Hand-over after the visit to the robot builder

They build six-axis industrial arms and need a new joint motor: an AC servo motor with a holding brake and an absolute encoder in one closed unit. They plan 12,000 a year, for production and spares.

**Duty.** 1.3 kW from their 200 V three-phase amplifier: 8.34 N m continuous at 1,500 rpm, 25 N m for acceleration, 3,000 rpm top speed. The gear on the shaft loads its tip with up to 690 N across and 340 N along. With power off, the brake must hold 16 N m. Its 24 V supply can sag by a tenth.

**Fit.** These sizes are fixed:
- flange 130 mm square, four 9 mm holes on a 145 mm circle, register 110 h7 and 6 mm high
- shaft 22 h6, 35 mm usable, tip 45 mm ahead of the flange face, 8 x 7 key, M5 end thread
- harness plugs entering from above: power, threaded, shell size 18, four-way; brake, two-way, and encoder, ten-way, both 13 mm bayonet

The motor may reach 210 mm behind the flange face; for service the arm opens at the rear. The body must stay within the flange's square, except on top, where the connectors may reach 115 mm above the shaft axis. Mass at most 10 kg, because the arm carries it.

**Surroundings.** Reducer oil stands against the flange. Coolant and washing call for IP67 with the plugs mated. There is no forced air.

**Service.** The turn count must survive with the harness unplugged; their fitters carry 3.6 V battery packs. Encoder electronics must be replaceable with the motor still on the reducer.

**Price.** Middle of the market. Cost matters, but a stopped robot costs them more.

**Maker.** A motor factory with machining, grinding, winding, pressing, painting and test shops. Its regular suppliers cover castings, forgings, sheet metal, extrusions, plastics, rubber, sintered parts, springs, magnets, electronics and cable sets.

**Design reasoning**

**Torque inside a 130 mm square**

The flange fixes the diameter, so I start there. A 125 mm tube with a 2.5 mm wall leaves 120 mm for the stator. With a 78 mm bore and a 51.8 mm stack, 8.34 N m means a shear stress at the bore of 2 × 8.34 / (π × 0.078² × 0.0518) = 17 kPa, and 25 N m means 50 kPa. The first is reasonable for a closed motor without a fan, the second for short bursts.

A distributed winding is the usual choice, but its end turns cross several teeth. I reckon on heads of about 25 mm, where coils on single teeth need 10.3 mm. That adds some 30 mm and takes a 190 mm body past the 210 mm limit. So I use twelve separate teeth, each wound in the open with 31 turns of 1.3 mm wire and then slid together by tongue and groove. A ring-shaped circuit board joins the 24 coil ends, which saves hand-made links.

The rotor has ten poles: 3 mm neodymium tiles on a 70 mm core, glued between ribs and banded with glass tape. The air gap is 0.65 mm. Twelve slots and ten poles cog 60 times a turn, every 6°, so I split the rotor into two stacks turned 3° apart, which cancels the main ripple. At 3,000 rpm the field alternates at 250 Hz, hence 0.35 mm sheet in the stator. The rotor sees a steadier field and gets 0.5 mm.

I estimate 0.98 N m per ampere, so 8.5 A at rated torque, or about 9 A with friction and iron losses. The voltage induced between lines at top speed is then 0.98 / 3 × 314 × √3 = 178 V with warm magnets, and more with cold ones; under load, resistance and inductance add to it. On a 200 V supply that is tight. Fewer turns would ease it but raise the current for every newton metre. I keep the turns for now, so the amplifier must weaken the field near top speed, at least when the supply is low. Whether theirs can is still to be asked of the robot builder; if not, the coils need fewer turns of thicker wire.

**Frame and ends**

The frame is a plain prism, so it is extruded in 6063, bored and cut to 62 mm. It is shrunk over the stator with 0.10 mm of interference. At 80 °C most of that is gone (120 × 60 K × 11e-6 = 0.08 mm, or nearer 0.07 mm because the stator is hotter than the frame), so retaining compound is to carry the torque; it isn't in the model yet. Over the whole stack, 25 N m shears it by only 0.02 MPa.

Flange, rear bracket and encoder cover have bosses, ribs and connector seats, and at 12,000 a year they pay for die-casting dies. They are A380, with about 1° of draft outside, 1.5 to 2° on most cores, coring behind the thick places, and about 0.5 mm left on the faces that are machined. The bracket's terminal box and the cover's connector pad each need one slide.

Four M5 screws at each end hold the frame. Four long tie bolts would be fewer parts, but then the stator could not be fixed to the bracket before the flange goes on, and I need that while the magnets pull on the rotor.

**Shaft and bearings**

The bearings, a 6206 in front and a 6204 behind, stand 138.2 mm apart, and the shaft's tip is 59.8 mm ahead of the front one. A load of 690 N at the tip gives 690 × 198 / 138.2 = 989 N in front and 299 N behind. The rear bearing also takes the 340 N along the shaft and 120 N from the wave washer that preloads the front one. It governs, at roughly 30,000 hours at 1,500 rpm under full load.

I fix the rear bearing and let the front one float. The other way round, expansion over the whole length would land in the encoder's reading gap. The rear pocket is 13.85 mm deep for a 14 mm ring, so the retainer truly clamps it.

The shaft is 42CrMo4, turned, hardened under the oil seal and ground on its seats. At the foot of the 22 mm end, 690 N × 35 mm bends it to 23 MPa, and the end of the keyway sees about as much. A torque of 25 N m adds 12 MPa of shear. Tripled for the notches, that makes 3 × √(23² + 3 × 12²) = 93 MPa, against some 300 MPa that even soft 42CrMo4 bears in reversed bending.

**A brake that fails closed**

A permanent-magnet brake is compact, but its coil must cancel the magnet within a voltage window that moves with temperature, and this supply sags. Springs hold regardless. Gripping the disc on one face would take 16 / (0.35 × 0.0339) = 1,350 N, all of which the magnet must overcome. Gripping both faces halves that to 674 N. I fit six springs of 139.5 N, 837 N in all, which hold 19.9 N m at a friction of 0.35.

The release gap is 0.2 mm. It follows from three finished sizes: spacer 11.7, armature 6 and lined disc 5.5 mm. The disc is stamped and slides on a sintered hub; armature and fixed plate are blanked and ground. The coil takes 23 W. I expect it to release when hot at 21.6 V, still to be tested.

The brake sits inside the bracket, ahead of the rear bearing. Behind that bearing it would push the encoder some 45 mm further out on an overhanging shaft, where any bend of the shaft moves the code disc.

**Position, and keeping the count**

A purely magnetic encoder would sit right behind the brake's stray field. I read a reflective glass disc optically, at a gap of 1.75 mm, and leave only the coarse turn count to a ring magnet and two switches. A geared turn counter needs no battery, but it adds wearing gears at motor speed, and the fitters already carry batteries. A two-pin socket under a rubber cap takes their pack.

The disc's hub is drawn onto a taper by one M4 screw, so it has no play. The board sits on two pegs and three screws.

**Keeping oil and water out**

A fluororubber lip seal runs on the shaft's 28 mm step, open side to the oil. Three O-rings, squeezed by about a quarter, close the housing joints. Flat 1 mm gaskets, squeezed to 0.8, lie on milled seats under the connectors.

The power leads run from the ring board up into the terminal box, and the earth lead ends on its own screw on bare metal. The encoder leads make one loop behind the board, so the cover lifts off with its plugs still in.

**Building and servicing it**

The brake goes into the bracket first. A fixture then holds the shaft between centres while the bracket slides over it, with the brake coil live so that the disc finds its spline. Rear bearing and retainer follow, then the stator on the same fixture, the front flange and the seal. Encoder, cover and connectors come last.

For an encoder repair, four cover screws, two small plugs and three board screws free the board with the motor in place. A new board doesn't know where the poles stand. To learn it by turning the axis would open the brake before the motor can hold, and on a loaded joint the arm could drop on the fitter. So the test shop prints each motor's pole angle on a small label on the bracket's rear face, which can be read from behind and stays when the cover comes off. The fitter writes that angle into the new board through the encoder plug, props the arm before the brake first opens, and then resets the joint's zero.

The three board screws also hold the carrier with its pegs, so both can shift. I allow 0.10 mm each way for the screws' play, 0.04 for the pegs and 0.10 for the reader's place on its board, so 2 × 0.24 = 0.48 mm between two boards. At the reader's radius of 19 mm that is 1.4°, or 7° electrical with five pole pairs, and costs about 1% of the torque. A board change on a loaded joint is still to be tested.

The brake is a workshop job, because the rotor must come out on the fixture. The code disc leaves its taper for that, so the workshop measures the pole angle again and renews the label.

**Check against the brief**

- Flange, register, shaft and plugs: met, drawn with 9 mm holes on 145 mm, register 110 h7 x 6 mm, shaft 22 h6 x 35 mm with its tip at 45 mm, key 8 x 7, M5, and four, two and ten ways.
- Length behind the flange: met, 190 mm against 210.
- Body within the square: met, 130 mm. Height over the power connector: met, 103.3 mm against 115.
- Mass: estimated at 9.0 kg against 10; to be weighed.
- 8.34 N m continuous: to be tested. Copper loss is 3 × 9² × 0.25 Ω = 61 W cold and rises with heat, with no fan to remove it; the winding's temperature has to be worked out first.
- 25 N m peak: to be tested, since the iron starts to saturate; the torque at the amplifier's 28 A must be calculated before that. 3,000 rpm: open until the voltage under load is known and field weakening is confirmed, then to be tested, above all on low supply.
- Shaft loads: met by calculation, 93 MPa in the shaft against 300; the brief sets no bearing life.
- Brake, 16 N m: 19.9 N m calculated, and met down to a friction of 0.29; the lining batch is to be tested. Release on a sagging supply: to be tested.
- IP67: to be tested, with plugs mated and cap on.
- Turn count with the harness off: met by the layout, if a battery pack is plugged in before the harness comes off.
- Encoder board replaceable in place: met for access; on a loaded joint to be tested, with the pole angle taken from the label and the arm propped.
- Cost: not costed; that takes supplier prices and shop hours at 12,000 a year.

The weak spots are my own trades: little voltage in hand at top speed, a brake gap that relies on three ground or faced sizes, and frame ends that widen with the shrink fit, so the flange and bracket spigots are turned to suit.

design.py (build123d, millimetres) builds the pieces and their assembly, and ends with product, the parts list, where each made piece names the folder of its shop programs. Its other words: bodies: what moves as one, the first standing still; joins: how the copies of a body hold; joints: a tree, each at 0 in the pose drawn; after: joints that move first; stops: copies that meet at the end of a range; springs: their two ends; cables: drawn only; order: each copy with the way it comes from, and how far; show: about six seconds of the product at work; stands: false if it is held, hung or bolted down; mounted: what a wall, door or bench holds; part_of: the larger machine; in_place: wound, tied or threaded where it sits; yearly: how many are made in a year; spec: the ratings, loads, sizes and flows of such a product; drives: what moves each axis; tools: tool points with their payload. Part 1 of 3:

FILE: design.py
"""AC servo motor for a robot axis: 130 mm flange, 1.3 kW, 200 V, spring-applied brake, absolute encoder.

Pieces on the motor's axis are drawn with z toward the rear and y up. A station is a distance behind the flange face.
"""
import functools
import math

from build123d import *


# ---- Common
DRAFT, CORE_DRAFT = 1, 2  # degrees, outside and on cores
STOCK = 0.5  # left on the castings for turning and milling
LEAD_IN = 0.5
BLEND = 0.6  # at the roots of cast ribs and fins
SLIP = 0.03  # off a spigot's diameter
CORD, GROOVE_W, GROOVE_DEPTH = 1.5, 2, 1.15  # O-rings and their grooves
GASKET, SQUEEZED = 1, 0.8  # flat gaskets, free and fitted
PITCH = {2.5: 0.45, 3: 0.5, 4: 0.7, 5: 0.8}
CLEAR = {2.5: 2.7, 3: 3.2, 4: 4.5, 5: 5.5}

# ---- Front flange: 130 square, spigot 110 h7, holes 9 on a 145 circle
SQUARE, CORNER_R, FLANGE_T = 130, 19, 12
HALF = SQUARE / 2
MOUNT_CIRCLE, MOUNT_HOLE = 145, 9
JACK_ANGLE, JACK_THREAD = 53, 4
SPIGOT_D, SPIGOT_H, SPIGOT_BORE = 110, 6, 99
RECESS_FLOOR, SEAL_BOSS_D = 2, 65
RIB_W, RIB_TOP, RIB_ANGLE = 14, -3, 30
NOTCH_W, NOTCH_DEPTH = 11.5, 7.2
FLANGE_FLOOR, FLANGE_ROOM_D, FRONT_BOSS_D = 5, 114.4, 71
POCKET_FLOOR, POCKET_RIM, MOUNT_BOSS, JACK_BOSS, RAIL_CORE = 5, 2, 14.5, 10, (4.5, 6)  # coring in the back
SEAL_D, SEAL_OD, SEAL_W, SEAL_SEAT, SEAL_MOUTH = 28, 42, 7, 1.5, 46
SHAFT_HOLE = 30
WAVE_SEAT, WAVE_H, WAVE_OD, WAVE_ID, WAVE_T = 4, 2.8, 61.6, 52.3, 0.7
FRONT_BEARING = (30, 62, 16)  # 6206
FRONT_BEARING_AT = WAVE_SEAT + WAVE_H
FRONT_BEARING_END = FRONT_BEARING_AT + FRONT_BEARING[2]

# ---- Frame
FRAME_AT, FRAME_L, FRAME_D = 19, 62, 125
RAIL_AT, RAIL_W, RAIL_FIN = 33.3, 11.6, 1.8
RAIL_GROOVE, RAIL_SLOT = 1.2, 8.5  # depths in the screwed and in the finned rails
TIE_AT, TIE_THREAD, TIE_LENGTH, TIE_DEPTH = (59.5, RAIL_AT), 5, 25, 15
EXTRUDED_BORE, FRONT_BORE, REGISTER_L = 117.5, 119, 4.3
LOCK_WASHER, EARTH_WASHER = (5.1, 9.2, 1.2), (4.1, 7.6, 0.9)  # DIN 127 B, M5 and M4

# ---- Stator
SLOTS, STATOR_D, STATOR_BORE, STATOR_AT = 12, 120, 78, 23.5
SHRINK_FIT = 0.1  # 0.03 of it is left with the frame at 80 C; it widens the frame's ends too, and the spigots of flange and bracket are sized for that
SHEET, SHEETS = 0.35, 148  # the die stacks to height within one sheet; 1.4 is free behind the stack
STACK = round(SHEET * SHEETS, 1)
TOOTH_W, SLOT_BOTTOM, SLOT_R = 11, 53, 0.5
TIP_HALF, TIP_EDGE, TIP_ROOT = 8.7, 39.3, 41.5
TONGUE_AT, TONGUE_R, TONGUE_PAST = 57.4, 1.2, 0.6  # its middle lies so many degrees past the joint, so that it is undercut
PEG_AT, PEG_D, PEG_L = 53.7, 2, 2.5
STATOR_LOCKS, STATOR_LOCK, LOCK_H, LOCK_FIT = [(47, 0), (56.3, 6), (56.3, -6)], (2.5, 1.8), 0.2, 0.01  # half-sheared interlocks
LINER_T, LINER_LIP, LINER_BEND, LINER_LAP, LINER_FLAP, FLAP_PLAY = 0.25, 3.5, 55, 2.5, 13, 0.05
INSULATOR_H, INSULATOR_WALL, SADDLE_H, SADDLE_W = 11.5, 1.4, 4, TOOTH_W - 0.1
SADDLE_R = SADDLE_H - LINER_LAP
INNER_CHEEK_W, OUTER_CHEEK_W = 19, 22
WIRE_D, WIRE_PITCH, LAYER_PITCH, LAYERS = 1.3, 1.4, 1.22, (7, 7, 7, 6, 4)  # turns in each layer
COIL_OUT = SLOT_BOTTOM - LINER_T
COIL_IN = COIL_OUT - (LAYERS[0] + 0.5) * WIRE_PITCH  # every second layer is set off by half a wire
COIL_CORE = TOOTH_W + 2 * LINER_T
PAD_RADIUS, PAD_ANGLE, COIL_HOLE = 48.3, 11, 1.9
LEAD_ANGLES, LEAD_HOLE = (120, 90, 60), 2  # U, V, W: in this sequence the shaft turns anticlockwise, seen from the load
RING_T, RING_OD, RING_ID = 2, 112, 79
RING_AT = STATOR_AT + STACK + INSULATOR_H

# ---- Rotor
POLES, CORE_D, CORE_BORE, CORE_AT = 10, 70, 35, 24
CORE_SHEET, CORE_SHEETS, CORE_LOCKS, CORE_LOCK, CORE_LOCK_CIRCLE = 0.5, 52, 5, (3, 2.6), 54  # in each of two stacks
CORE_L = CORE_SHEET * CORE_SHEETS
CORE_END = CORE_AT + 2 * CORE_L
CORE_RIB_W, CORE_RIB_H, SKEW = 2.6, 1.5, 3
MAGNET_T, MAGNET_ARC, MAGNET_L = 3, 31, 25.8
BAND_T = 0.35

# ---- Rear bracket, from its joint with the frame
BRACKET_AT = FRAME_AT + FRAME_L
PLATE_T, WEB_ACROSS, WEB_NOTCH, LUG_T = 5.5, 127, 3, 11
CORNER_PAD_W, CORNER_PAD_L, CORNER_PAD_H = 15, 3.5, 0.8
BARREL_END, FIN_END, HOUSING_END, NECK_END = 36, 64, 67.5, 83
HOUSING_D, HOUSING_R, NECK_D, SCALLOP_R = 115, 3, 82, 8.5
FIN_PITCH, FIN_ROOT, FIN_FIRST, FINS = 6, 2.8, -36, 11
EAR_AT, EAR_W, EAR_TOP = 23.5, 10.5, 44.5
COVER_SCREW_AT, COVER_THREAD, COVER_SCREW_L, COVER_DEPTH = (EAR_AT, 39), 4, 10, 8
BOX_W, BOX_TOP, BOX_FRONT, BOX_END, BOX_EDGE, BOX_BLEND = 47.5, 71.5, 0.75, 63.5, 0.8, 1.5
POWER_AT, PEDESTAL_W, PEDESTAL_TOP = 18.5, 35.5, 80.5
POWER_OPENING, POWER_BOSS, GASKET_OPENING = 29.5, 7, 27
PLATE_AT, PLATE_FRONT, PLATE_W, PLATE_SHEET, PLATE_HOLES = 51, 14, 46, 2.28, (38, 18)
POWER_FACE, PLATE_FACE, PLATE_FACE_FROM = PEDESTAL_TOP - STOCK, BOX_TOP - STOCK, PLATE_AT - PLATE_FRONT - 0.5  # milled for the gaskets
BARREL_BORE, BARREL_STEP, HOUSING_BORE = 114.4, 32, 106
PILOT_AT, BRAKE_SEAT, REAR_WALL, NECK_FLOOR, NECK_BORE, REAR_BOSS_D = 50, 57, 63, 75, 74, 55
REAR_BEARING, REAR_BEARING_AT, LIP_BORE = (20, 47, 14), 65, 41  # 6204
RETAINER_AT = REAR_BEARING_AT + REAR_BEARING[2]
ENCODER_FLOOR = RETAINER_AT - 0.15  # the outer ring stands proud even at its least width to ISO 492, so that the retainer clamps it
RECESS_D, COVER_SPIGOT_D, COVER_SPIGOT_L = 64, 72, 4.5
CHAMBER, CHAMBER_FLOOR, NUT_ROOM, NUT_FLOOR, PASSAGE, PASSAGE_AT = (26, 19), 56.5, (36.6, 17.6), 67.6, (18, 7), 46.5
BOX_POCKET, BOX_POCKET_AT, BOX_POCKET_END = (6.4, 9.4), (17.8, 61), 31.5  # coring in the box's back, outside the seal; the plate's screws end in it
EARTH_ANGLE, EARTH_RADIUS, EARTH_FACE, EARTH_SPOT, INNER_BOSS = 55, 52.2, 24, 8.2, 7
POWER_DEPTH, PLATE_DEPTH, EARTH_DEPTH, BRAKE_DEPTH, ENCODER_DEPTH = 7, 7, 7.5, 7.1, 9  # of the threads

# ---- Brake
BRAKE_D, BRAKE_BORE, BRAKE_L, BRAKE_CIRCLE = 95, 32, 29, 83
BRAKE_FACE = BRACKET_AT + BRAKE_SEAT - BRAKE_L
POCKET_ID, POCKET_OD, POCKET_DEPTH, POTTING_T = 54, 72, 22.5, 1.5
BRAKE_LEAD_SLOT, BRAKE_LEAD_AT = 4.8, BRACKET_AT + PASSAGE_AT - BRAKE_FACE
SPRINGS, SPRING_ANGLE, SPACER_CIRCLE, SPACER_ANGLE, BOLT_ANGLE = 6, 45, 85, 15, 75
SPRING_D, SPRING_WIRE, SPRING_COILS, SPRING_FREE, SPRING_FITTED, SPRING_POCKET = 8, 1.5, 7, 22.2, 17, 8.5
BRAKE_GAP, ARMATURE_T, ARMATURE_D, ARMATURE_BORE = 0.2, 6, 94, 38  # three finished sizes give the gap within 0.04; the hot coil pulls in over 0.38 at 21.6 V
DISC_T, DISC_D, LINED_T, LINING_BORE = 2.66, 75, 5.5, 60  # 837 N of springs hold 19.9 N m at the lining's least friction of 0.35, and 16 down to 0.29
LINING_T = (LINED_T - DISC_T) / 2
DISC_HOLES, DISC_HOLE, DISC_HOLE_CIRCLE = 12, 3.2, 63.6
FIXED_T, FIXED_D, FIXED_BORE, FIXED_LOBE, FIXED_SINK = 4.5, 75, 50, 14, 9
SPACER_D, SPACER_BORE, SPACER_EDGE, SPACER_DEPTH, GUIDE_W = 8, 4.1, 0.2, 11, 8.3
SPACER_L = round(BRAKE_GAP + ARMATURE_T + LINED_T, 2)
ARMATURE_AT = BRAKE_FACE - BRAKE_GAP - ARMATURE_T
DISC_AT = ARMATURE_AT - LINING_T - DISC_T
FIXED_AT = BRAKE_FACE - SPACER_L - FIXED_T
SPLINES, SPLINE_ROOT, SPLINE_TIP, SPLINE_PLAY = 16, 38, 43, 0.1
HUB_AT, HUB_L, HUB_TEETH_L, HUB_BORE, HUB_NECK_D, HUB_KEYWAY = 85, 22, 17, 25, 35, 3.3

# ---- Encoder cover, from its joint with the bracket
COVER_AT = BRACKET_AT + NECK_END
COVER_FLANGE_T, COVER_L, COVER_D, COVER_WALL = 3.5, 26, 76, 2.5
PAD_FROM, PAD_TO, PAD_TOP = -28, 18.5, 44
PAD_AT = (COVER_FLANGE_T + COVER_L) / 2
PAD_FACE, PAD_FACE_FROM = PAD_TOP - STOCK, COVER_FLANGE_T - 0.4  # milled for the gaskets
SIGNAL_ACROSS, SIGNAL_HOLES, SIGNAL_FLANGE, SIGNAL_FLANGE_T = -16.5, 17.5, 22.5, 1.8
CAP_ACROSS, CAP_PLATE_W, CAP_SHEET, CAP_HOLES = 8, 21, 1.52, 14.5
CAP_L, CAP_W, CAP_H, CAP_ANGLE, CAP_FOOT, CAP_FOOT_H = 17, 9, 17, 45, 0.8, 2
SIGNAL_OPENING, BACKUP_OPENING, SIGNAL_DEPTH, CAP_DEPTH = 15, 12, 6.2, 5.3
BACKUP_L, BACKUP_W, BACKUP_H, BACKUP_NECK, BACKUP_TAIL, BACKUP_BARB, BACKUP_BEAD = 13, 5, 11, (9, 4), 2.5, 0.45, 0.3
BACKUP_POCKET, BACKUP_KEY = (7, 3, 7), 1

# ---- Encoder
RETAINER_T, ENCODER_CIRCLE, RETAINER_ANGLE, CARRIER_ANGLE = 2.28, 56, 105, 45
CARRIER_AT = BRACKET_AT + RETAINER_AT + RETAINER_T
CARRIER_D, CARRIER_H, CARRIER_WALL, CARRIER_HOLE, CARRIER_BOSS = 63.8, 14, 2, 28, 7.4
SLEEVE_D, SLEEVE_GRIP = 4.5, 3
PILOT_CIRCLE, PILOT_ANGLE, PILOT_D, PILOT_BOSS = 58.5, 15, 2, 4  # two pegs that locate the board
ENCODER_BOARD_AT, ENCODER_BOARD_D, BOARD_T = CARRIER_AT + CARRIER_H, 64, 1.6
TRACK_RADIUS, READER_ANGLE, READER_H, READER_GAP, COUNTER_RADIUS = 19, 270, 0.9, 1.75, 8
TAIL_D, TAIL_AT, TAIL_END, TAIL_TAPER = 11, 163, 168.5, 3  # a taper of 1 in 3
CODE_D, CODE_BORE, CODE_T = 44, 16, 1
CODE_AT = ENCODER_BOARD_AT - READER_H - READER_GAP - CODE_T
CODE_HUB_AT, CODE_HUB_D, CODE_SEAT_D, CODE_DRAW, CODE_WEB = 163.5, 16, 24, 0.3, 1.5  # the draw keeps the hub's floor off the shaft's end
HUB_SCREW_AT = TAIL_END + CODE_DRAW + CODE_WEB
TURN_MAGNET = (12, 8, 3)
SIGNAL_HEADER, BACKUP_HEADER = (-13, 12, 6), (11, 14, 2)  # across, up, ways
HEADER_PITCH, HEADER_H, HEADER_DEEP = 1.25, 4.2, 4.1
LOOP_R, LOOP_RISE = 6, 5.5  # of the leads' service loops

# ---- Shaft: end 22 h6 x 35, key DIN 6885 8 x 7, end thread M5
SHAFT_OUT, END_D, END_L, END_THREAD, END_DEPTH = 45, 22, 35, 5, 12
KEY_W, KEY_H, KEY_L, KEY_AT, KEYWAY_DEPTH = 8, 7, 25, -43, 4
KEYWAY_W = KEY_W - 0.03  # P9
COLLAR_D, COLLAR_L, MIDDLE_D, HUB_KEY_L, TAIL_DEPTH = 37.5, 4, 30, 20, 10
BEARING_FIT, CORE_FIT, RELIEF_W, RELIEF = 0.01, 0.05, 2, 0.3
CLIP_T, CLIP_SLOT, HUB_CLIP, REAR_CLIP = 1.2, 1.3, (23.9, 4.4, 3, 4.2), (19, 4, 2.6, 3.6)  # DIN 471: groove, lug, back, gap
SHAFT_L = SHAFT_OUT + TAIL_END

# ---- Receptacles: MS3102R 18-10P with 1 1/8-18 thread, and two 13 mm bayonet shells
POWER_FLANGE, POWER_FLANGE_T, POWER_HOLES = 35, 3, 27
POWER_D, POWER_H, POWER_BORE, POWER_PITCH, POWER_RIDGES = 28.6, 19.5, 24.5, 1.41, 10
POWER_PINS, POWER_PIN_D, POWER_PIN_TOP = 6.8, 2.4, 20.5
POWER_BACK_D, POWER_BACK, POWER_CUP = 25, 8, 13
SHELL_D, SHELL_H, SHELL_BORE, BRAKE_ACROSS = 13, 7.3, 11, 9.8
SHELL_BACK_D, SHELL_BACK, SHELL_FLAT, SHELL_CUP, NUT_T, NUT_FLATS = 12, 6, 5.3, 8.5, 2, 14
WASHER_D, WASHER_T, WASHER_SQUEEZED = 15, 1, 0.8  # seal under the brake's receptacle
SIGNAL_PINS = [(x, 1.9) for x in (-2, 0, 2)] + [(x, 0) for x in (-3, -1, 1, 3)] + [(x, -1.9) for x in (-2, 0, 2)]
BRAKE_PINS = [(-1.8, 0), (1.8, 0)]
LABEL_AT, LABEL_L, LABEL_W, LABEL_T = 38, 20, 33, 0.1
POLE_LABEL, POLE_LABEL_UP = (24, 7), -47.3  # on the flat of the bracket's rear face, below the encoder cover
KNURL_PITCH, KNURL_DEPTH = 0.8, 0.15  # on the heads of the housing's screws

BASE = (Align.CENTER, Align.CENTER, Align.MIN)
HANGING = (Align.CENTER, Align.CENTER, Align.MAX)
UP = Rot(-90, 0, 0)  # stands a piece upright on top of the motor
FLIP = Rot(180, 0, 0)


def lean(length, angle=DRAFT):
    return length * math.tan(math.radians(angle))


def polar(radius, angle):
    return radius * math.cos(math.radians(angle)), radius * math.sin(math.radians(angle))


def circle_of(diameter, count, first):
    return [polar(diameter / 2, first + 360 / count * k) for k in range(count)]


def quarters(x, y):
    return [(x, y), (-y, x), (-x, -y), (y, -x)]


def corners(across, along):
    return [(x * across / 2, y * along / 2) for x, y in quarters(1, 1)]


def outline(points, plane=Plane.XY):
    """A closed outline through (u, v) or (u, v, corner radius)."""
    with BuildSketch(plane) as sketch:
        Polygon(*[p[:2] for p in points], align=None)
        for radius in {p[2] for p in points if len(p) == 3}:
            rounded = [p[:2] for p in points if p[2:] == (radius,)]
            fillet(sketch.vertices().filter_by(lambda v: any(math.dist((v.X, v.Y), p) < 1e-4 for p in rounded)), radius)
    return sketch.sketch


def section(points):
    """A half section through (radius, z), to be revolved about z."""
    return outline(points, Plane.XZ)


def ring(bore, diameter, length, edge=0):
    """The half section of a plain ring, its edges broken."""
    a, b = bore / 2, diameter / 2
    if not edge:
        return section([(a, 0), (b, 0), (b, length), (a, length)])
    return section([(a + edge, 0), (b - edge, 0), (b, edge), (b, length - edge), (b - edge, length), (a + edge, length), (a, length - edge), (a, edge)])


def on_top(height, across, z):
    """A plane that looks up, on a housing's top."""
    return Plane(Pos(across, height, z) * UP)


def level(part, z):
    """The edges that lie flat at a height."""
    return [e for e in part.edges() if all(abs((e @ t).Z - z) < 0.001 for t in (0, 0.5, 1))]


def drill_depth(thread, depth):
    return round(depth + 2 * PITCH[thread], 1)


def tapped(thread, depth):
    """A blind tapped hole, from z = 0 down: the thread, the tap drill's run-on and its point."""
    r, core, deep = thread / 2, (thread - PITCH[thread]) / 2, drill_depth(thread, depth)
    with BuildPart() as hole:
        revolve(section([(0, 0), (r, 0), (r, -depth), (core, -depth), (core, -deep), (0, -deep - lean(core, 20))]), Axis.Z)
    return hole.part


def rails(z, sides=(1, -1)):
    """The footprints of the corner rails; side 1 takes the screws."""
    with BuildSketch(Plane.XY.offset(z)) as sketch:
        for side in sides:
            with PolarLocations(0, 4), Locations((HALF, side * RAIL_AT)):
                Rectangle(HALF - FRAME_D / 2 * math.cos(math.asin((RAIL_AT + RAIL_W / 2) / (FRAME_D / 2))) + 0.5, RAIL_W, align=(Align.MAX, Align.CENTER))
        fillet(sketch.vertices().filter_by(lambda v: max(abs(v.X), abs(v.Y)) > HALF - 0.01), 0.8)
    return sketch.sketch


def rail_cores(z, side):
    """The footprints of the holes that core out the castings behind the rails"""
    with BuildSketch(Plane.XY.offset(z)) as sketch:
        with PolarLocations(0, 4), Locations((TIE_AT[0] - RAIL_CORE[0] / 2, side * RAIL_AT)):
            SlotCenterToCenter(*RAIL_CORE)
    return sketch.sketch


def ears(z):
    """The footprints of the four ears that take the encoder cover's screws."""
    with BuildSketch(Plane.XY.offset(z)) as sketch:
        with PolarLocations(0, 4), Locations((EAR_AT, EAR_TOP)):
            RectangleRounded(EAR_W, 18, 1.5, align=(Align.CENTER, Align.MAX))
    return sketch.sketch


def register(diameter, face, way):
    """A spigot with its O-ring groove, from its tip back to the joint face; it points along way."""
    r, tip = (diameter - SLIP) / 2, face + way * REGISTER_L
    near, far = face + way * 0.8, face + way * (0.8 + GROOVE_W)
    bottom = diameter / 2 - GROOVE_DEPTH
    return [(r - LEAD_IN, tip), (r, tip - way * LEAD_IN), (r, far), (bottom, far), (bottom, near), (r, near), (r, face)]


GROOVE_MIDDLE = 0.8 + GROOVE_W / 2

# ---- Turned faces of the housings, as (radius, z)
FLANGE_FRONT = [(SPIGOT_D / 2 - LEAD_IN, -SPIGOT_H), (SPIGOT_D / 2, LEAD_IN - SPIGOT_H), (SPIGOT_D / 2, 0), (SQUARE * 0.66, 0)]
FLANGE_SEAL = [(SEAL_MOUTH / 2, -SPIGOT_H), (SEAL_OD / 2, 1 - SPIGOT_H), (SEAL_OD / 2, SEAL_SEAT), (SHAFT_HOLE / 2, SEAL_SEAT), (SHAFT_HOLE / 2, WAVE_SEAT)]
FLANGE_REAR = [*register(FRONT_BORE + SHRINK_FIT, FRAME_AT, 1), (SQUARE * 0.6, FRAME_AT)]
FLANGE_SEAT = [(FRONT_BEARING[1] / 2 + LEAD_IN, FRONT_BEARING_END), ((FRONT_BEARING[1] + SLIP) / 2, FRONT_BEARING_END - LEAD_IN), ((FRONT_BEARING[1] + SLIP) / 2, WAVE_SEAT), (SHAFT_HOLE / 2 - 2, WAVE_SEAT)]
FRAME_BORE = [(STATOR_D / 2 + LEAD_IN, FRAME_L), (STATOR_D / 2, FRAME_L - 1), (STATOR_D / 2, STATOR_AT - FRAME_AT), (FRONT_BORE / 2, STATOR_AT - FRAME_AT), (FRONT_BORE / 2, 0.8), (FRONT_BORE / 2 + 0.4, 0)]
BRACKET_FRONT = [*register(STATOR_D + SHRINK_FIT, 0, -1), (SQUARE * 0.6, 0)]
BRACKET_EARTH = [(EARTH_RADIUS + EARTH_SPOT / 2, EARTH_FACE - 1), (EARTH_RADIUS + EARTH_SPOT / 2, EARTH_FACE), (EARTH_RADIUS - EARTH_SPOT / 2 - 1, EARTH_FACE)]
BRACKET_PILOT = [(BRAKE_D / 2 + LEAD_IN, PILOT_AT), (BRAKE_D / 2, PILOT_AT + LEAD_IN), (BRAKE_D / 2, BRAKE_SEAT), (NECK_BORE / 2 - 1, BRAKE_SEAT)]
BRACKET_REAR = [*register(COVER_SPIGOT_D, NECK_END, 1), (HOUSING_D / 2, NECK_END)]
BRACKET_END = NECK_END + REGISTER_L
BRACKET_SEAT = [(RECESS_D / 2 + LEAD_IN, BRACKET_END), (RECESS_D / 2, BRACKET_END - LEAD_IN), (RECESS_D / 2, ENCODER_FLOOR), (REAR_BEARING[1] / 2 + LEAD_IN, ENCODER_FLOOR),
                (REAR_BEARING[1] / 2, ENCODER_FLOOR - LEAD_IN), (REAR_BEARING[1] / 2, REAR_BEARING_AT), (LIP_BORE / 2, REAR_BEARING_AT), (LIP_BORE / 2, REAR_WALL - 2)]
COVER_MOUTH = [(COVER_SPIGOT_D / 2 + 0.4, 0), (COVER_SPIGOT_D / 2, 0.8), (COVER_SPIGOT_D / 2, COVER_SPIGOT_L), (COVER_SPIGOT_D / 2 - 2, COVER_SPIGOT_L)]


# ======== Housings

@functools.cache
def flange_pockets():
    """Coring that keeps the plate's walls even: pockets round the neck, and a hole in each rail's end"""
    inner = SQUARE - 2 * POCKET_RIM
    with BuildPart() as pockets:
        with BuildSketch(Plane.XY.offset(FLANGE_T)):
            RectangleRounded(inner, inner, CORNER_R - POCKET_RIM)
        extrude(amount=POCKET_FLOOR - FLANGE_T, taper=CORE_DRAFT)
        with Locations((0, 0, FLANGE_T)):
            Cone(FRAME_D / 2 + 0.25, FRAME_D / 2, FLANGE_T - POCKET_FLOOR, align=HANGING, mode=Mode.SUBTRACT)
            with PolarLocations(MOUNT_CIRCLE / 2, 4, 45):
                Cone(MOUNT_BOSS / 2 + 0.4, MOUNT_BOSS / 2, FLANGE_T - POCKET_FLOOR, align=HANGING, mode=Mode.SUBTRACT)
        with BuildSketch(Plane.XY.offset(FLANGE_T)):
            for middle, width in ((RAIL_AT, RAIL_W + 2), (0, 2 * RAIL_W + 2), (-RAIL_AT, RAIL_W + 0.4)):
                with PolarLocations(0, 4), Locations((HALF - 10, middle)):
                    Rectangle(20, width)
            with PolarLocations(0, 4), Locations(polar(MOUNT_CIRCLE / 2, JACK_ANGLE)):
                Rectangle(JACK_BOSS, JACK_BOSS + 1)
        extrude(amount=POCKET_FLOOR - FLANGE_T, taper=-3, mode=Mode.SUBTRACT)
        with Locations((0, 0, FLANGE_T)), PolarLocations(MOUNT_CIRCLE / 2, 4, JACK_ANGLE):
            Cone(1, 1.4, FLANGE_T - POCKET_FLOOR, align=HANGING)
        for side, floor in ((1, FLANGE_T - 1), (-1, POCKET_FLOOR)):
            extrude(rail_cores(FRAME_AT + STOCK, side), floor - FRAME_AT - STOCK, taper=CORE_DRAFT)
    return pockets.part


@functools.cache
def flange_casting():
    """Parted at the back of the square plate."""
    ring_in, boss, room, hub, seat = SPIGOT_BORE / 2, SEAL_BOSS_D / 2, FLANGE_ROOM_D / 2, FRONT_BOSS_D / 2, FRONT_BEARING[1] / 2 - STOCK
    tip, spigot, neck = FRAME_AT + REGISTER_L + STOCK, SPIGOT_D / 2 + STOCK, FRAME_D / 2
    with BuildPart() as flange:
        with BuildSketch(Plane.XY.offset(FLANGE_T)):
            RectangleRounded(SQUARE, SQUARE, CORNER_R)
        extrude(amount=-FLANGE_T - STOCK, taper=DRAFT)
        revolve(section([(0, -SPIGOT_H), (spigot, -SPIGOT_H), (spigot + 0.2, -STOCK), (neck, FLANGE_T), (neck - lean(7.5), FRAME_AT + STOCK),
                         (FRONT_BORE / 2 + STOCK + 0.15, FRAME_AT + STOCK), (FRONT_BORE / 2 + STOCK, tip), (0, tip)]), Axis.Z)
        extrude(rails(FLANGE_T), FRAME_AT + STOCK - FLANGE_T, taper=DRAFT)
        # front recess between spigot and seal boss, with its three ribs
        revolve(section([(boss, -SPIGOT_H), (boss + 0.5, RECESS_FLOOR, 1.5), (ring_in - 0.5, RECESS_FLOOR, 1.5), (ring_in, -SPIGOT_H)]), Axis.Z, mode=Mode.SUBTRACT)
        for turn in (0, 120, 240):
            with BuildSketch(Plane.YZ.rotated((0, 0, RIB_ANGLE + turn)).offset(boss - 2)):
                add(outline([(-RIB_W / 2, RIB_TOP, 1.5), (RIB_W / 2, RIB_TOP, 1.5), (RIB_W / 2 + 0.5, RECESS_FLOOR + 1), (-RIB_W / 2 - 0.5, RECESS_FLOOR + 1)]))
            extrude(amount=ring_in - boss + 3)
            fillet(flange.edges(Select.NEW), BLEND)
        # room for the coil ends round the bearing boss, with six ribs
        revolve(section([(room, tip), (room - lean(18, 1.5), FLANGE_FLOOR, 1.5), (hub + lean(18, CORE_DRAFT), FLANGE_FLOOR, 1), (hub, FRONT_BEARING_END), (seat, FRONT_BEARING_END),
                         (seat - lean(18, 1.5), WAVE_SEAT + STOCK, 1), (WAVE_ID / 2, WAVE_SEAT + STOCK), (WAVE_ID / 2 - 0.3, SEAL_SEAT, 1), (SEAL_OD / 2 + 2.2, SEAL_SEAT, 1),
                         (SEAL_OD / 2 + 1.9, WAVE_SEAT + STOCK), (SHAFT_HOLE / 2 - STOCK, WAVE_SEAT + STOCK), (SHAFT_HOLE / 2 - STOCK - 0.2, SEAL_SEAT - STOCK),
                         (SEAL_OD / 2 - STOCK - 0.3, SEAL_SEAT - STOCK, 1), (SEAL_OD / 2 - STOCK, -SPIGOT_H), (0, -SPIGOT_H), (0, tip)]), Axis.Z, mode=Mode.SUBTRACT)
        with BuildSketch(Plane.XY.offset(FLANGE_T - 2)):
            with PolarLocations((room + hub) / 2, 6):
                Rectangle(room - hub + 2, 3)
        extrude(amount=FLANGE_FLOOR - FLANGE_T + 1, taper=-2 * CORE_DRAFT)
        fillet(flange.edges(Select.NEW), BLEND)
        add(flange_pockets(), mode=Mode.SUBTRACT)
        # notches for the screw heads, and cored mounting holes
        with BuildSketch(Plane.XY.offset(NOTCH_DEPTH)):
            with PolarLocations(0, 4), Locations((TIE_AT[0] + NOTCH_W / 2, TIE_AT[1])):
                SlotCenterToCenter(NOTCH_W, NOTCH_W - 0.8)
        extrude(amount=-NOTCH_DEPTH - STOCK, taper=-3, mode=Mode.SUBTRACT)
        with Locations((0, 0, -STOCK)), PolarLocations(MOUNT_CIRCLE / 2, 4, 45):
            Cone(MOUNT_HOLE / 2 - 0.3, MOUNT_HOLE / 2 - 0.9, FLANGE_T + STOCK, align=BASE, mode=Mode.SUBTRACT)
    return flange.part


def make_front_flange():
    tip = FLANGE_REAR[0][1]
    with BuildPart() as flange:
        add(flange_casting())
        revolve(section([*FLANGE_FRONT, (SQUARE * 0.66, -SPIGOT_H)]), Axis.Z, mode=Mode.SUBTRACT)
        revolve(section([*FLANGE_SEAL, (0, WAVE_SEAT), (0, -SPIGOT_H)]), Axis.Z, mode=Mode.SUBTRACT)
        revolve(section([*FLANGE_REAR, (SQUARE * 0.6, tip + 1), (FRONT_BOSS_D / 2 + 5, tip + 1), (FRONT_BOSS_D / 2 + 5, tip)]), Axis.Z, mode=Mode.SUBTRACT)
        revolve(section([*FLANGE_SEAT, (0, WAVE_SEAT), (0, FRONT_BEARING_END)]), Axis.Z, mode=Mode.SUBTRACT)
        with Locations(Plane.XY.rotated((180, 0, 0))):
            with PolarLocations(MOUNT_CIRCLE / 2, 4, 45):
                Hole(MOUNT_HOLE / 2)
            with PolarLocations(MOUNT_CIRCLE / 2, 4, -JACK_ANGLE):
                CounterSinkHole(JACK_THREAD / 2, JACK_THREAD / 2 + 0.3, counter_sink_angle=90)
        with Locations(*quarters(*TIE_AT)):
            Hole(CLEAR[TIE_THREAD] / 2)
    return flange.part


@functools.cache
def frame_profile():
    """The extrusion: a tube with a screwed and a finned rail at each corner."""
    gap = (RAIL_W - 3 * RAIL_FIN) / 2
    with BuildSketch() as profile:
        Circle(FRAME_D / 2)
        add(rails(0))
        for side, depth in ((1, RAIL_GROOVE), (-1, RAIL_SLOT)):
            with PolarLocations(0, 4), Locations((HALF, side * RAIL_AT)), GridLocations(0, gap + RAIL_FIN, 1, 2):
                RectangleRounded(2 * depth, gap, 1, mode=Mode.SUBTRACT)
        fillet(profile.vertices().filter_by(lambda v: abs(math.hypot(v.X, v.Y) - FRAME_D / 2) < 0.01 and abs(v.Y) > 1), 1)
        fillet(profile.vertices().filter_by(lambda v: max(abs(v.X), abs(v.Y)) > HALF - 0.01 and abs(min(abs(v.X), abs(v.Y)) - RAIL_AT) < RAIL_W / 2 - 1), 0.15)
        Circle(EXTRUDED_BORE / 2, mode=Mode.SUBTRACT)
    return profile.sketch


def make_frame():
    with BuildPart() as frame:
        extrude(frame_profile(), FRAME_L)
        revolve(section([*FRAME_BORE, (0, 0), (0, FRAME_L)]), Axis.Z, mode=Mode.SUBTRACT)
        for x, y in quarters(*TIE_AT):
            with Locations(Pos(x, y, FRAME_L), Pos(x, y, 0) * FLIP):
                add(tapped(TIE_THREAD, TIE_DEPTH), mode=Mode.SUBTRACT)
    return frame.part


@functools.cache
def bracket_room():
    """What the die's main core forms: the room for wiring board and brake, less the bosses."""
    front, barrel, housing, pilot = -REGISTER_L - STOCK, BARREL_BORE / 2, HOUSING_BORE / 2, BRAKE_D / 2 - STOCK
    neck, boss, lip = NECK_BORE / 2, REAR_BOSS_D / 2, LIP_BORE / 2 - STOCK
    with BuildPart() as room:
        revolve(section([(0, front), (barrel, front), (barrel - 1, BARREL_STEP, 1.5), (housing, BARREL_STEP, 1), (housing - 0.8, REAR_WALL, 1.5),
                         (neck, REAR_WALL, 1), (neck - 0.6, NECK_FLOOR, 1.5), (boss + 0.6, NECK_FLOOR, 1.5), (boss, REAR_WALL - 1, 1),
                         (lip, REAR_WALL - 1), (lip - 0.2, REAR_BEARING_AT + STOCK), (0, REAR_BEARING_AT + STOCK)]), Axis.Z)
        for reach, floor, width in ((EAR_TOP - 3.5, HOUSING_END + 3.5, EAR_W - 4.5), (COVER_SCREW_AT[1] - 3.5, NECK_FLOOR + 2.5, EAR_W - 5)):  # into the ears
            with BuildSketch(Plane.XY.offset(REAR_WALL - 1)):
                with PolarLocations(0, 4), Locations((EAR_AT, reach)):
                    SlotOverall(reach - EAR_AT - 2, width, rotation=90, align=(Align.MAX, Align.CENTER))
            extrude(amount=floor - REAR_WALL + 1, taper=CORE_DRAFT)
        with BuildSketch(Plane.XY.offset(BRAKE_SEAT - STOCK)):  # the brake's seats and pilot pads
            with PolarLocations(BRAKE_CIRCLE / 2 + 6, 3, BOLT_ANGLE):
                SlotCenterToCenter(12, INNER_BOSS)
        extrude(amount=NECK_FLOOR + 3 - BRAKE_SEAT, taper=-CORE_DRAFT, mode=Mode.SUBTRACT)
        with BuildSketch(Plane.XY.offset(PILOT_AT)):
            with PolarLocations(pilot + 4, 6, BOLT_ANGLE):
                RectangleRounded(8, INNER_BOSS - 1, 0.8)
        extrude(amount=REAR_WALL + 1 - PILOT_AT, taper=-CORE_DRAFT, mode=Mode.SUBTRACT)
        with Locations((0, 0, REAR_WALL + 2)), PolarLocations(ENCODER_CIRCLE / 2, 6, RETAINER_ANGLE):
            Cone(3, 3.5, NECK_FLOOR - REAR_WALL - 1, align=BASE, mode=Mode.SUBTRACT)
        with BuildSketch(Plane.XY.offset(EARTH_FACE - STOCK)):
            with PolarLocations(EARTH_RADIUS + 3, 1, EARTH_ANGLE):
                SlotCenterToCenter(6, INNER_BOSS)
        extrude(amount=REAR_WALL + 1 - EARTH_FACE + STOCK, taper=-0.6, mode=Mode.SUBTRACT)
    return room.part


@functools.cache
def bracket_openings():
    """What the slide forms under the receptacles."""
    with BuildPart() as openings:
        with BuildSketch(on_top(PEDESTAL_TOP, 0, POWER_AT)):
            Rectangle(POWER_OPENING, POWER_OPENING)
        extrude(amount=HOUSING_BORE / 2 - PEDESTAL_TOP, taper=1.3)
        with BuildSketch(on_top(PEDESTAL_TOP, 0, POWER_AT)):
            with GridLocations(POWER_HOLES + 2, POWER_HOLES + 2, 2, 2):
                RectangleRounded(POWER_BOSS + 2, POWER_BOSS + 2, POWER_BOSS / 2)
        extrude(amount=HOUSING_BORE / 2 - PEDESTAL_TOP, taper=-1.3, mode=Mode.SUBTRACT)
        with BuildSketch(on_top(BOX_TOP, 0, PLATE_AT)):
            RectangleRounded(*CHAMBER, 2)
        extrude(amount=CHAMBER_FLOOR - BOX_TOP, taper=CORE_DRAFT)
        with BuildSketch(on_top(BOX_TOP, 0, PLATE_AT)):
            SlotOverall(*NUT_ROOM)
        extrude(amount=NUT_FLOOR - BOX_TOP, taper=2 * CORE_DRAFT)
        with BuildSketch(on_top(CHAMBER_FLOOR, 0, PASSAGE_AT)):
            SlotOverall(*PASSAGE)
        extrude(amount=-6, taper=2 * CORE_DRAFT)
    return openings.part


@functools.cache
def bracket_fins():
    """Eleven fins a side, trimmed to the barrel's cone; on top the terminal box takes the place of all but two."""
    places, root = [FIN_FIRST + FIN_PITCH * k for k in range(FINS)], HOUSING_D / 2 - 0.02
    with BuildPart() as fins:
        with BuildSketch(Plane.XY.offset(BARREL_END - 2)) as profile:
            Circle(root)
            for turn in (0, 90, 180, 270):
                with Locations(Rot(0, 0, turn)), Locations(*[(HOUSING_D / 2, y) for y in places if turn != 90 or -y > BOX_W / 2 + 3]):
                    Rectangle(34, FIN_ROOT)
            fillet(profile.vertices().filter_by(lambda v: abs(math.hypot(v.X, v.Y) - root) < 0.01), BLEND)
        extrude(amount=FIN_END - BARREL_END + 2, taper=DRAFT)
        revolve(section([(0, PLATE_T), (FRAME_D / 2, PLATE_T), (FRAME_D / 2 - lean(FIN_END - PLATE_T), FIN_END, 1.5), (0, FIN_END)]), Axis.Z, mode=Mode.INTERSECT)
    return fins.part


def terminal_box():
    """The box with its edges rounded, and the power receptacle's pedestal blended into its top."""
    side, rear = BOX_W / 2, BOX_W / 2 - lean(BOX_END - PLATE_T, 0.7)
    nose = side - lean(PLATE_T - BOX_FRONT, CORE_DRAFT)
    with BuildPart() as pedestal:
        with BuildSketch(on_top(BOX_TOP, 0, POWER_AT)):
            RectangleRounded(PEDESTAL_W + 2 * BOX_BLEND + 1, PEDESTAL_W + 2 * BOX_BLEND + 1, 2.5)
        extrude(amount=-2 * BOX_EDGE)
        with BuildSketch(on_top(BOX_TOP, 0, POWER_AT)):
            RectangleRounded(PEDESTAL_W, PEDESTAL_W, 2.5)
        extrude(amount=PEDESTAL_TOP - BOX_TOP, taper=1.6)
        fillet(pedestal.faces().filter_by(Axis.Y).sort_by(Axis.Y)[1].inner_wires()[0].edges(), BOX_BLEND)
        split(bisect_by=Plane.XY.offset(BOX_FRONT))
    with BuildPart() as box:
        with BuildSketch(on_top(BOX_TOP, 0, 0)):
            add(outline([(-nose, -BOX_FRONT, 2), (-side, -PLATE_T), (-rear, -BOX_END, 2), (rear, -BOX_END, 2), (side, -PLATE_T), (nose, -BOX_FRONT, 2)]))
        extrude(amount=HOUSING_BORE / 2 - 4 - BOX_TOP)
        fillet(box.faces().sort_by(Axis.Y)[-1].edges(), BOX_EDGE)
        add(pedestal.part)
    return box.part


def box_blends():
    """The blends along the box's sides, on the barrel and on the brake housing."""
    with BuildPart() as blends:
        for radius, start, end in ((FRAME_D / 2, PLATE_T, BARREL_END), (HOUSING_D / 2, BARREL_END, BOX_END - 2)):
            for z in (start, end):
                r, side = radius - lean(z - start) - 0.02, BOX_W / 2 - lean(z - PLATE_T, 0.7) - 0.02
                with BuildSketch(Plane.XY.offset(z)) as foot:
                    Circle(r)
                    Rectangle(2 * side, r + 1, align=(Align.CENTER, Align.MIN))
                    fillet(foot.vertices().filter_by(lambda v: 1 < v.Y < r), BOX_BLEND)
                    Rectangle(2 * (side + 2 * BOX_BLEND), r + 1, align=(Align.CENTER, Align.MIN), mode=Mode.INTERSECT)
            loft(ruled=True)
    return blends.part


@functools.cache
def bracket_casting():
    """Parted behind the square plate; one slide forms the top of the terminal box."""
    barrel, housing, neck, spigot = FRAME_D / 2, HOUSING_D / 2, NECK_D / 2, STATOR_D / 2 + STOCK
    front, end, recess, seat = -REGISTER_L - STOCK, BRACKET_END + STOCK, RECESS_D / 2 - STOCK, REAR_BEARING[1] / 2 - STOCK
    with BuildPart() as bracket:
        revolve(section([(0, front), (spigot, front), (spigot + 0.15, -STOCK), (barrel - lean(PLATE_T + STOCK), -STOCK), (barrel, PLATE_T), (barrel - lean(BARREL_END - PLATE_T), BARREL_END),
                         (housing, BARREL_END, 1), (housing - lean(HOUSING_END - BARREL_END), HOUSING_END, HOUSING_R), (neck + 0.3, HOUSING_END, 1), (neck, NECK_END + STOCK),
                         (COVER_SPIGOT_D / 2 + STOCK + 0.15, NECK_END + STOCK), (COVER_SPIGOT_D / 2 + STOCK, end), (recess, end), (recess - 0.4, ENCODER_FLOOR + STOCK, 1),
                         (seat, ENCODER_FLOOR + STOCK), (seat - 0.45, REAR_BEARING_AT + STOCK, 1), (0, REAR_BEARING_AT + STOCK)]), Axis.Z)
        add(bracket_fins())
        # square plate, rail ends and screw lugs
        for turn in (0, 90):
            with BuildSketch(Plane.XY.offset(PLATE_T)):
                Rectangle(WEB_ACROSS, 2 * (RAIL_AT - WEB_NOTCH) - RAIL_W, rotation=turn)
            extrude(amount=-PLATE_T - STOCK, taper=DRAFT)
        extrude(rails(PLATE_T), -PLATE_T - STOCK, taper=DRAFT)
        with BuildSketch(Plane.XY.offset(PLATE_T)):
            with PolarLocations(barrel + CORNER_PAD_H - 2, 4, 45):
                RectangleRounded(4, CORNER_PAD_W, 1)
        extrude(amount=-CORNER_PAD_L, taper=CORE_DRAFT)
        extrude(rails(PLATE_T, (1,)), LUG_T - PLATE_T, taper=DRAFT)
        extrude(ears(NECK_END + STOCK), HOUSING_END - 1 - NECK_END - STOCK, taper=-DRAFT)
        add(terminal_box())
        add(box_blends())
        # scallops that let a key reach the four screws
        with Locations(*[(x, y, LUG_T) for x, y in quarters(*TIE_AT)]):
            Cone(SCALLOP_R, SCALLOP_R + lean(FIN_END - LUG_T), FIN_END - LUG_T + 1, align=BASE, mode=Mode.SUBTRACT)
        # coring in the lugs, the ears and the box's back
        extrude(rail_cores(-STOCK, 1), PLATE_T + STOCK, taper=CORE_DRAFT, mode=Mode.SUBTRACT)
        with BuildSketch(Plane.XY.offset(-STOCK)):
            with PolarLocations(barrel - 0.8, 2, 73, 34, endpoint=True):
                SlotOverall(8, 1.8, rotation=90)
        extrude(amount=PLATE_T, taper=CORE_DRAFT, mode=Mode.SUBTRACT)
        with Locations(*[(x, y, NECK_END + STOCK) for x, y in quarters(*COVER_SCREW_AT)]):
            Cone(1.05, 1.45, COVER_DEPTH - 1, align=HANGING, mode=Mode.SUBTRACT)
        with BuildSketch(Plane.XY.offset(BOX_END)):
            with Locations(BOX_POCKET_AT, (-BOX_POCKET_AT[0], BOX_POCKET_AT[1])):
                RectangleRounded(*BOX_POCKET, 1.5)
        extrude(amount=BOX_POCKET_END - BOX_END, taper=1.3, mode=Mode.SUBTRACT)
        add(bracket_room(), mode=Mode.SUBTRACT)
        add(bracket_openings(), mode=Mode.SUBTRACT)
    return bracket.part


POWER_SCREWS = [(x, POWER_AT + z) for x, z in corners(POWER_HOLES, POWER_HOLES)]
PLATE_SCREWS = [(x, PLATE_AT + z) for x, z in corners(*PLATE_HOLES)]


def make_rear_bracket():
    tip = BRACKET_FRONT[0][1]
    with BuildPart() as bracket:
        add(bracket_casting())
        revolve(section([*BRACKET_FRONT, (SQUARE * 0.6, tip - 1), (0, tip - 1), (0, tip)]), Axis.Z, mode=Mode.SUBTRACT)
        revolve(section([*BRACKET_EARTH, (BRACKET_EARTH[-1][0], BRACKET_EARTH[0][1])]), Axis.Z, mode=Mode.SUBTRACT)  # masked, so that the earth terminal lies on bare metal
        revolve(section([*BRACKET_PILOT, (NECK_BORE / 2 - 1, PILOT_AT)]), Axis.Z, mode=Mode.SUBTRACT)
        revolve(section([*BRACKET_REAR, (HOUSING_D / 2, BRACKET_END + 1), (0, BRACKET_END + 1), (0, BRACKET_END)]), Axis.Z, mode=Mode.SUBTRACT)
        revolve(section([*BRACKET_SEAT, (0, REAR_WALL - 2), (0, BRACKET_END)]), Axis.Z, mode=Mode.SUBTRACT)
        with Locations(*quarters(*TIE_AT)):
            Hole(CLEAR[TIE_THREAD] / 2, LUG_T + 1)
        with Locations(*[Pos(x, y, NECK_END) for x, y in quarters(*COVER_SCREW_AT)]):
            add(tapped(COVER_THREAD, COVER_DEPTH), mode=Mode.SUBTRACT)
        with Locations(*[Pos(x, y, ENCODER_FLOOR) for x, y in circle_of(ENCODER_CIRCLE, 6, RETAINER_ANGLE)]):
            add(tapped(3, ENCODER_DEPTH), mode=Mode.SUBTRACT)
        with Locations(*[Pos(x, y, BRAKE_SEAT) * FLIP for x, y in circle_of(BRAKE_CIRCLE, 3, BOLT_ANGLE)]):
            add(tapped(4, BRAKE_DEPTH), mode=Mode.SUBTRACT)
        with Locations(Pos(*polar(EARTH_RADIUS, EARTH_ANGLE), EARTH_FACE) * FLIP):
            add(tapped(4, EARTH_DEPTH), mode=Mode.SUBTRACT)
        with Locations(on_top(POWER_FACE, 0, POWER_AT)):
            Box(BOX_W, BOX_W, 2, align=BASE, mode=Mode.SUBTRACT)
        with Locations(on_top(PLATE_FACE, 0, PLATE_FACE_FROM)):
            Box(BOX_W + 2, BOX_END, 2, align=(Align.CENTER, Align.MAX, Align.MIN), mode=Mode.SUBTRACT)
        with Locations(*[on_top(POWER_FACE, x, z) for x, z in POWER_SCREWS]):
            add(tapped(3, POWER_DEPTH), mode=Mode.SUBTRACT)
        with Locations(*[on_top(PLATE_FACE, x, z) for x, z in PLATE_SCREWS]):
            add(tapped(3, PLATE_DEPTH), mode=Mode.SUBTRACT)
    return bracket.part


@functools.cache
def cover_room():
    mouth, floor = COVER_SPIGOT_D / 2 - 0.3, COVER_L - COVER_WALL
    with BuildPart() as room:
        revolve(section([(0, -STOCK), (mouth, -STOCK), (mouth - lean(floor, 1.5), floor, 1.5), (0, floor)]), Axis.Z)
    return room.part


@functools.cache
def cover_openings():
    with BuildPart() as openings:
        for across, diameter in ((SIGNAL_ACROSS, SIGNAL_OPENING), (CAP_ACROSS, BACKUP_OPENING)):
            with BuildSketch(on_top(PAD_TOP, across, PAD_AT)):
                Circle(diameter / 2)
            extrude(amount=-21, taper=2.2)
    return openings.part


@functools.cache
def cover_casting():
    """Parted behind the flange; one slide forms the pad's top and its two openings."""
    neck, cup, depth = NECK_D / 2, COVER_D / 2, COVER_L - COVER_FLANGE_T
    with BuildPart() as cover:
        revolve(section([(0, -STOCK), (neck - 0.15, -STOCK), (neck, COVER_FLANGE_T), (cup, COVER_FLANGE_T, 0.8), (cup - lean(depth), COVER_L), (0, COVER_L)]), Axis.Z)
        extrude(ears(COVER_FLANGE_T), -COVER_FLANGE_T - STOCK, taper=CORE_DRAFT)
        with BuildSketch(on_top(PAD_TOP, 0, 0)):
            add(outline([(PAD_FROM - lean(depth), -COVER_FLANGE_T), (PAD_FROM, -COVER_L), (PAD_TO - lean(depth), -COVER_L), (PAD_TO, -COVER_FLANGE_T)]))
        extrude(amount=-22)
        fillet(cover.faces().sort_by(Axis.Z)[-1].edges().filter_by(lambda e: e.center().Y < PAD_TOP - 0.1), 1.5)
        add(cover_room(), mode=Mode.SUBTRACT)
        add(cover_openings(), mode=Mode.SUBTRACT)
    return cover.part


SIGNAL_SCREWS = [(SIGNAL_ACROSS + x, PAD_AT + z) for x, z in corners(SIGNAL_HOLES, SIGNAL_HOLES)]
CAP_SCREWS = [(CAP_ACROSS + side * CAP_HOLES / 2, PAD_AT + side * CAP_HOLES / 2) for side in (-1, 1)]


def make_encoder_cover():
    with BuildPart() as cover:
        add(cover_casting())
        revolve(section([*COVER_MOUTH, (0, COVER_SPIGOT_L), (0, -1), (HOUSING_D / 2, -1), (HOUSING_D / 2, 0)]), Axis.Z, mode=Mode.SUBTRACT)
        with Locations(*quarters(*COVER_SCREW_AT)):
            Hole(CLEAR[COVER_THREAD] / 2, COVER_FLANGE_T + 1)
        with Locations(on_top(PAD_FACE, 0, PAD_FACE_FROM)):
            Box(COVER_D, COVER_L, 2, align=(Align.CENTER, Align.MAX, Align.MIN), mode=Mode.SUBTRACT)
        with Locations(*[on_top(PAD_FACE, x, z) for x, z in SIGNAL_SCREWS]):
            add(tapped(2.5, SIGNAL_DEPTH), mode=Mode.SUBTRACT)
        with Locations(*[on_top(PAD_FACE, x, z) for x, z in CAP_SCREWS]):
            add(tapped(3, CAP_DEPTH), mode=Mode.SUBTRACT)
    return cover.part


# ======== Plates, gaskets and cap: drawn lying flat, x across the motor and y toward the shaft

PLATE_REAR = BOX_END - PLATE_AT
PLATE_OUTLINE = [(-PLATE_W / 2, -PLATE_REAR, 2), (PLATE_W / 2, -PLATE_REAR, 2), (PLATE_W / 2, PLATE_FRONT, 3), (-PLATE_W / 2, PLATE_FRONT, 3)]
CAP_PLATE_OUTLINE = [(x, y, 2.5) for x, y in corners(CAP_PLATE_W, CAP_PLATE_W)]
CAP_PLATE_HOLES = [(-CAP_HOLES / 2, CAP_HOLES / 2), (CAP_HOLES / 2, -CAP_HOLES / 2)]


def make_connector_plate():
    with BuildPart() as plate:
        extrude(outline(PLATE_OUTLINE), PLATE_SHEET)
        with Locations(*corners(*PLATE_HOLES)):
            Hole(CLEAR[3] / 2)
        with BuildSketch():  # the flat keeps the receptacle from turning
            with Locations((BRAKE_ACROSS, 0)):
                Circle(SHELL_BACK_D / 2 + 0.1)
            with Locations((BRAKE_ACROSS, SHELL_FLAT + 0.1)):
                Rectangle(SHELL_BACK_D, 2, align=(Align.CENTER, Align.MIN), mode=Mode.SUBTRACT)
        extrude(amount=PLATE_SHEET, mode=Mode.SUBTRACT)
    return plate.part


def make_cap_plate():
    with BuildPart() as plate:
        extrude(outline(CAP_PLATE_OUTLINE), CAP_SHEET)
        with Locations(*CAP_PLATE_HOLES):
            Hole(CLEAR[3] / 2)
        with BuildSketch():
            SlotOverall(*BACKUP_NECK, rotation=CAP_ANGLE)
        extrude(amount=CAP_SHEET, mode=Mode.SUBTRACT)
    return plate.part

def make_plate_gasket():
    with BuildPart() as gasket:
        with BuildSketch():
            add(outline(PLATE_OUTLINE))
            SlotOverall(*NUT_ROOM, mode=Mode.SUBTRACT)
        extrude(amount=GASKET)
        with Locations(*corners(*PLATE_HOLES)):
            Hole(CLEAR[3] / 2)
    return gasket.part


def make_cap_gasket():
    with BuildPart() as gasket:
        extrude(outline(CAP_PLATE_OUTLINE), GASKET)
        Hole(BACKUP_OPENING / 2)
        with Locations(*CAP_PLATE_HOLES):
            Hole(CLEAR[3] / 2)
    return gasket.part


@functools.cache
def cap_room():
    """It grips the socket by its draft and seals on the socket's bead"""
    with BuildPart() as room:
        with BuildSketch():
            SlotOverall(BACKUP_L, BACKUP_W)
        extrude(amount=CAP_H - 2, taper=DRAFT)
    return room.part


def make_cap():
    with BuildPart() as cap:
        with BuildSketch():
            SlotOverall(CAP_L, CAP_W)
        extrude(amount=CAP_H, taper=DRAFT)
        fillet(cap.faces().sort_by(Axis.Z)[-1].edges(), 2.5)
        with BuildSketch():  # flared foot
            SlotOverall(CAP_L + 2 * CAP_FOOT, CAP_W + 2 * CAP_FOOT)
        extrude(amount=CAP_FOOT_H, taper=25)
        add(cap_room(), mode=Mode.SUBTRACT)
    return cap.part


# ======== Stator: a tooth is drawn with x along its middle, outward from the motor's axis

SECTOR = 180 / SLOTS
LAMINATION_R = (STATOR_D + SHRINK_FIT) / 2


def lamination_profile():
    far = polar(STATOR_D, SECTOR)
    slot = [(STATOR_BORE / 2 - 3, TIP_HALF), (TIP_EDGE, TIP_HALF, 0.3), (TIP_ROOT, TOOTH_W / 2, SLOT_R), (SLOT_BOTTOM, TOOTH_W / 2, SLOT_R), (SLOT_BOTTOM, 20), (STATOR_BORE / 2 - 3, 20)]
    with BuildSketch() as profile:
        Circle(LAMINATION_R)
        Circle(STATOR_BORE / 2, mode=Mode.SUBTRACT)
        add(outline([(0, 0), (far[0], -far[1]), far]), mode=Mode.INTERSECT)
        add(outline(slot), mode=Mode.SUBTRACT)
        add(outline([(p[0], -p[1], *p[2:]) for p in slot]), mode=Mode.SUBTRACT)
        with Locations(polar(TONGUE_AT, TONGUE_PAST + SECTOR)):
            Circle(TONGUE_R)
        with Locations(polar(TONGUE_AT, TONGUE_PAST - SECTOR)):
            Circle(TONGUE_R + 0.02, mode=Mode.SUBTRACT)
        with Locations((PEG_AT, 0)):
            Circle(PEG_D / 2 + 0.05, mode=Mode.SUBTRACT)
    return profile.sketch


def interlocked(profile, thickness, lock, places):
    """A sheet with half-sheared tabs, which the die presses into the pits of the next; a stack's end sheet is pierced there instead"""
    with BuildPart() as sheet:
        extrude(profile, thickness)
        with Locations(*places):
            Box(*lock, LOCK_H, align=BASE, mode=Mode.SUBTRACT)
        with Locations((0, 0, thickness)), Locations(*places):
            Box(lock[0] + LOCK_FIT, lock[1] + LOCK_FIT, LOCK_H, align=BASE)
    return sheet.part


def make_lamination():
    return interlocked(lamination_profile(), SHEET, STATOR_LOCK, STATOR_LOCKS)


def make_insulator():
    """A saddle over the tooth's end, between an inner and an outer cheek; a peg sets it on the stack, and the liners lap over it."""
    back, half = SLOT_BOTTOM + 0.05, SADDLE_W / 2
    with BuildPart() as insulator:
        with BuildSketch(Plane.YZ.offset(COIL_IN - 0.5)):
            add(outline([(-half, 0), (half, 0), (half, SADDLE_H, SADDLE_R), (-half, SADDLE_H, SADDLE_R)]))
        extrude(amount=back - COIL_IN + 1)
        with BuildSketch():
            with Locations((COIL_IN - INSULATOR_WALL / 2, 0)):
                RectangleRounded(INSULATOR_WALL, INNER_CHEEK_W, 0.5)
        extrude(amount=INSULATOR_H - 1.5, taper=0.6)
        with BuildSketch():
            with Locations((back + 1, 0)):
                RectangleRounded(2, OUTER_CHEEK_W, 0.5)
        extrude(amount=INSULATOR_H, taper=0.6)
        with Locations((PEG_AT, 0)):
            Cone(PEG_D / 2 - 0.15, PEG_D / 2 - 0.05, PEG_L, align=HANGING)
        with BuildSketch():
            with Locations(((COIL_IN + COIL_OUT) / 2, 0)):
                RectangleRounded(COIL_OUT - COIL_IN - 2, SADDLE_W - 3, 1)
        extrude(amount=SADDLE_H - INSULATOR_WALL, taper=CORE_DRAFT, mode=Mode.SUBTRACT)
        fillet(level(insulator, SADDLE_H - INSULATOR_WALL), 0.5)
    return insulator.part


LAP_FROM, FLAP_BEND = COIL_IN + 0.1, 90 + SECTOR
LINER_BACK = lean(SLOT_BOTTOM, SECTOR) - FLAP_PLAY


def towards(point, length, angle):
    return tuple(a + b for a, b in zip(point, polar(length, angle)))


def make_slot_liner():
    """Film over the tooth's tip and flank and the whole yoke, running on past the stack's ends; its flap is folded over the coil, so that two films part the phases."""
    root, corner, inside = (TIP_ROOT, TOOTH_W / 2), (SLOT_BOTTOM, LINER_BACK), SLOT_R - LINER_T
    lip, flap = towards(root, LINER_LIP, 180 - LINER_BEND), towards(corner, LINER_FLAP, 90 + FLAP_BEND)
    with BuildPart() as liner:
        extrude(outline([flap, (*corner, SLOT_R), (SLOT_BOTTOM, TOOTH_W / 2, SLOT_R), (*root, SLOT_R), lip, towards(lip, LINER_T, 90 - LINER_BEND),
                         (TIP_ROOT + lean(LINER_T, LINER_BEND / 2), COIL_CORE / 2, inside), (COIL_OUT, COIL_CORE / 2, inside),
                         (COIL_OUT, LINER_BACK - lean(LINER_T, FLAP_BEND / 2), inside), towards(flap, LINER_T, 180 + FLAP_BEND)], Plane.XY.offset(-LINER_LAP)), STACK + 2 * LINER_LAP, dir=(0, 0, 1))
        with Locations((0, 0, -LINER_LAP), (0, 0, STACK)):
            Box(2 * LAP_FROM, INNER_CHEEK_W, LINER_LAP, align=BASE, mode=Mode.SUBTRACT)
    return liner.part


def outer_turns():
    """The middles of the turns that lie uncovered, from the yoke inward; each layer lies in the grooves of the one below."""
    turns = []
    for layer, count in reversed(list(enumerate(LAYERS))):
        row = [(COIL_OUT - WIRE_PITCH * (k + 0.5 + layer % 2 / 2), (COIL_CORE + WIRE_PITCH) / 2 + layer * LAYER_PITCH) for k in range(count)]
        turns += [Vector(p) for p in row if not turns or p[0] < turns[-1].X]
    return turns
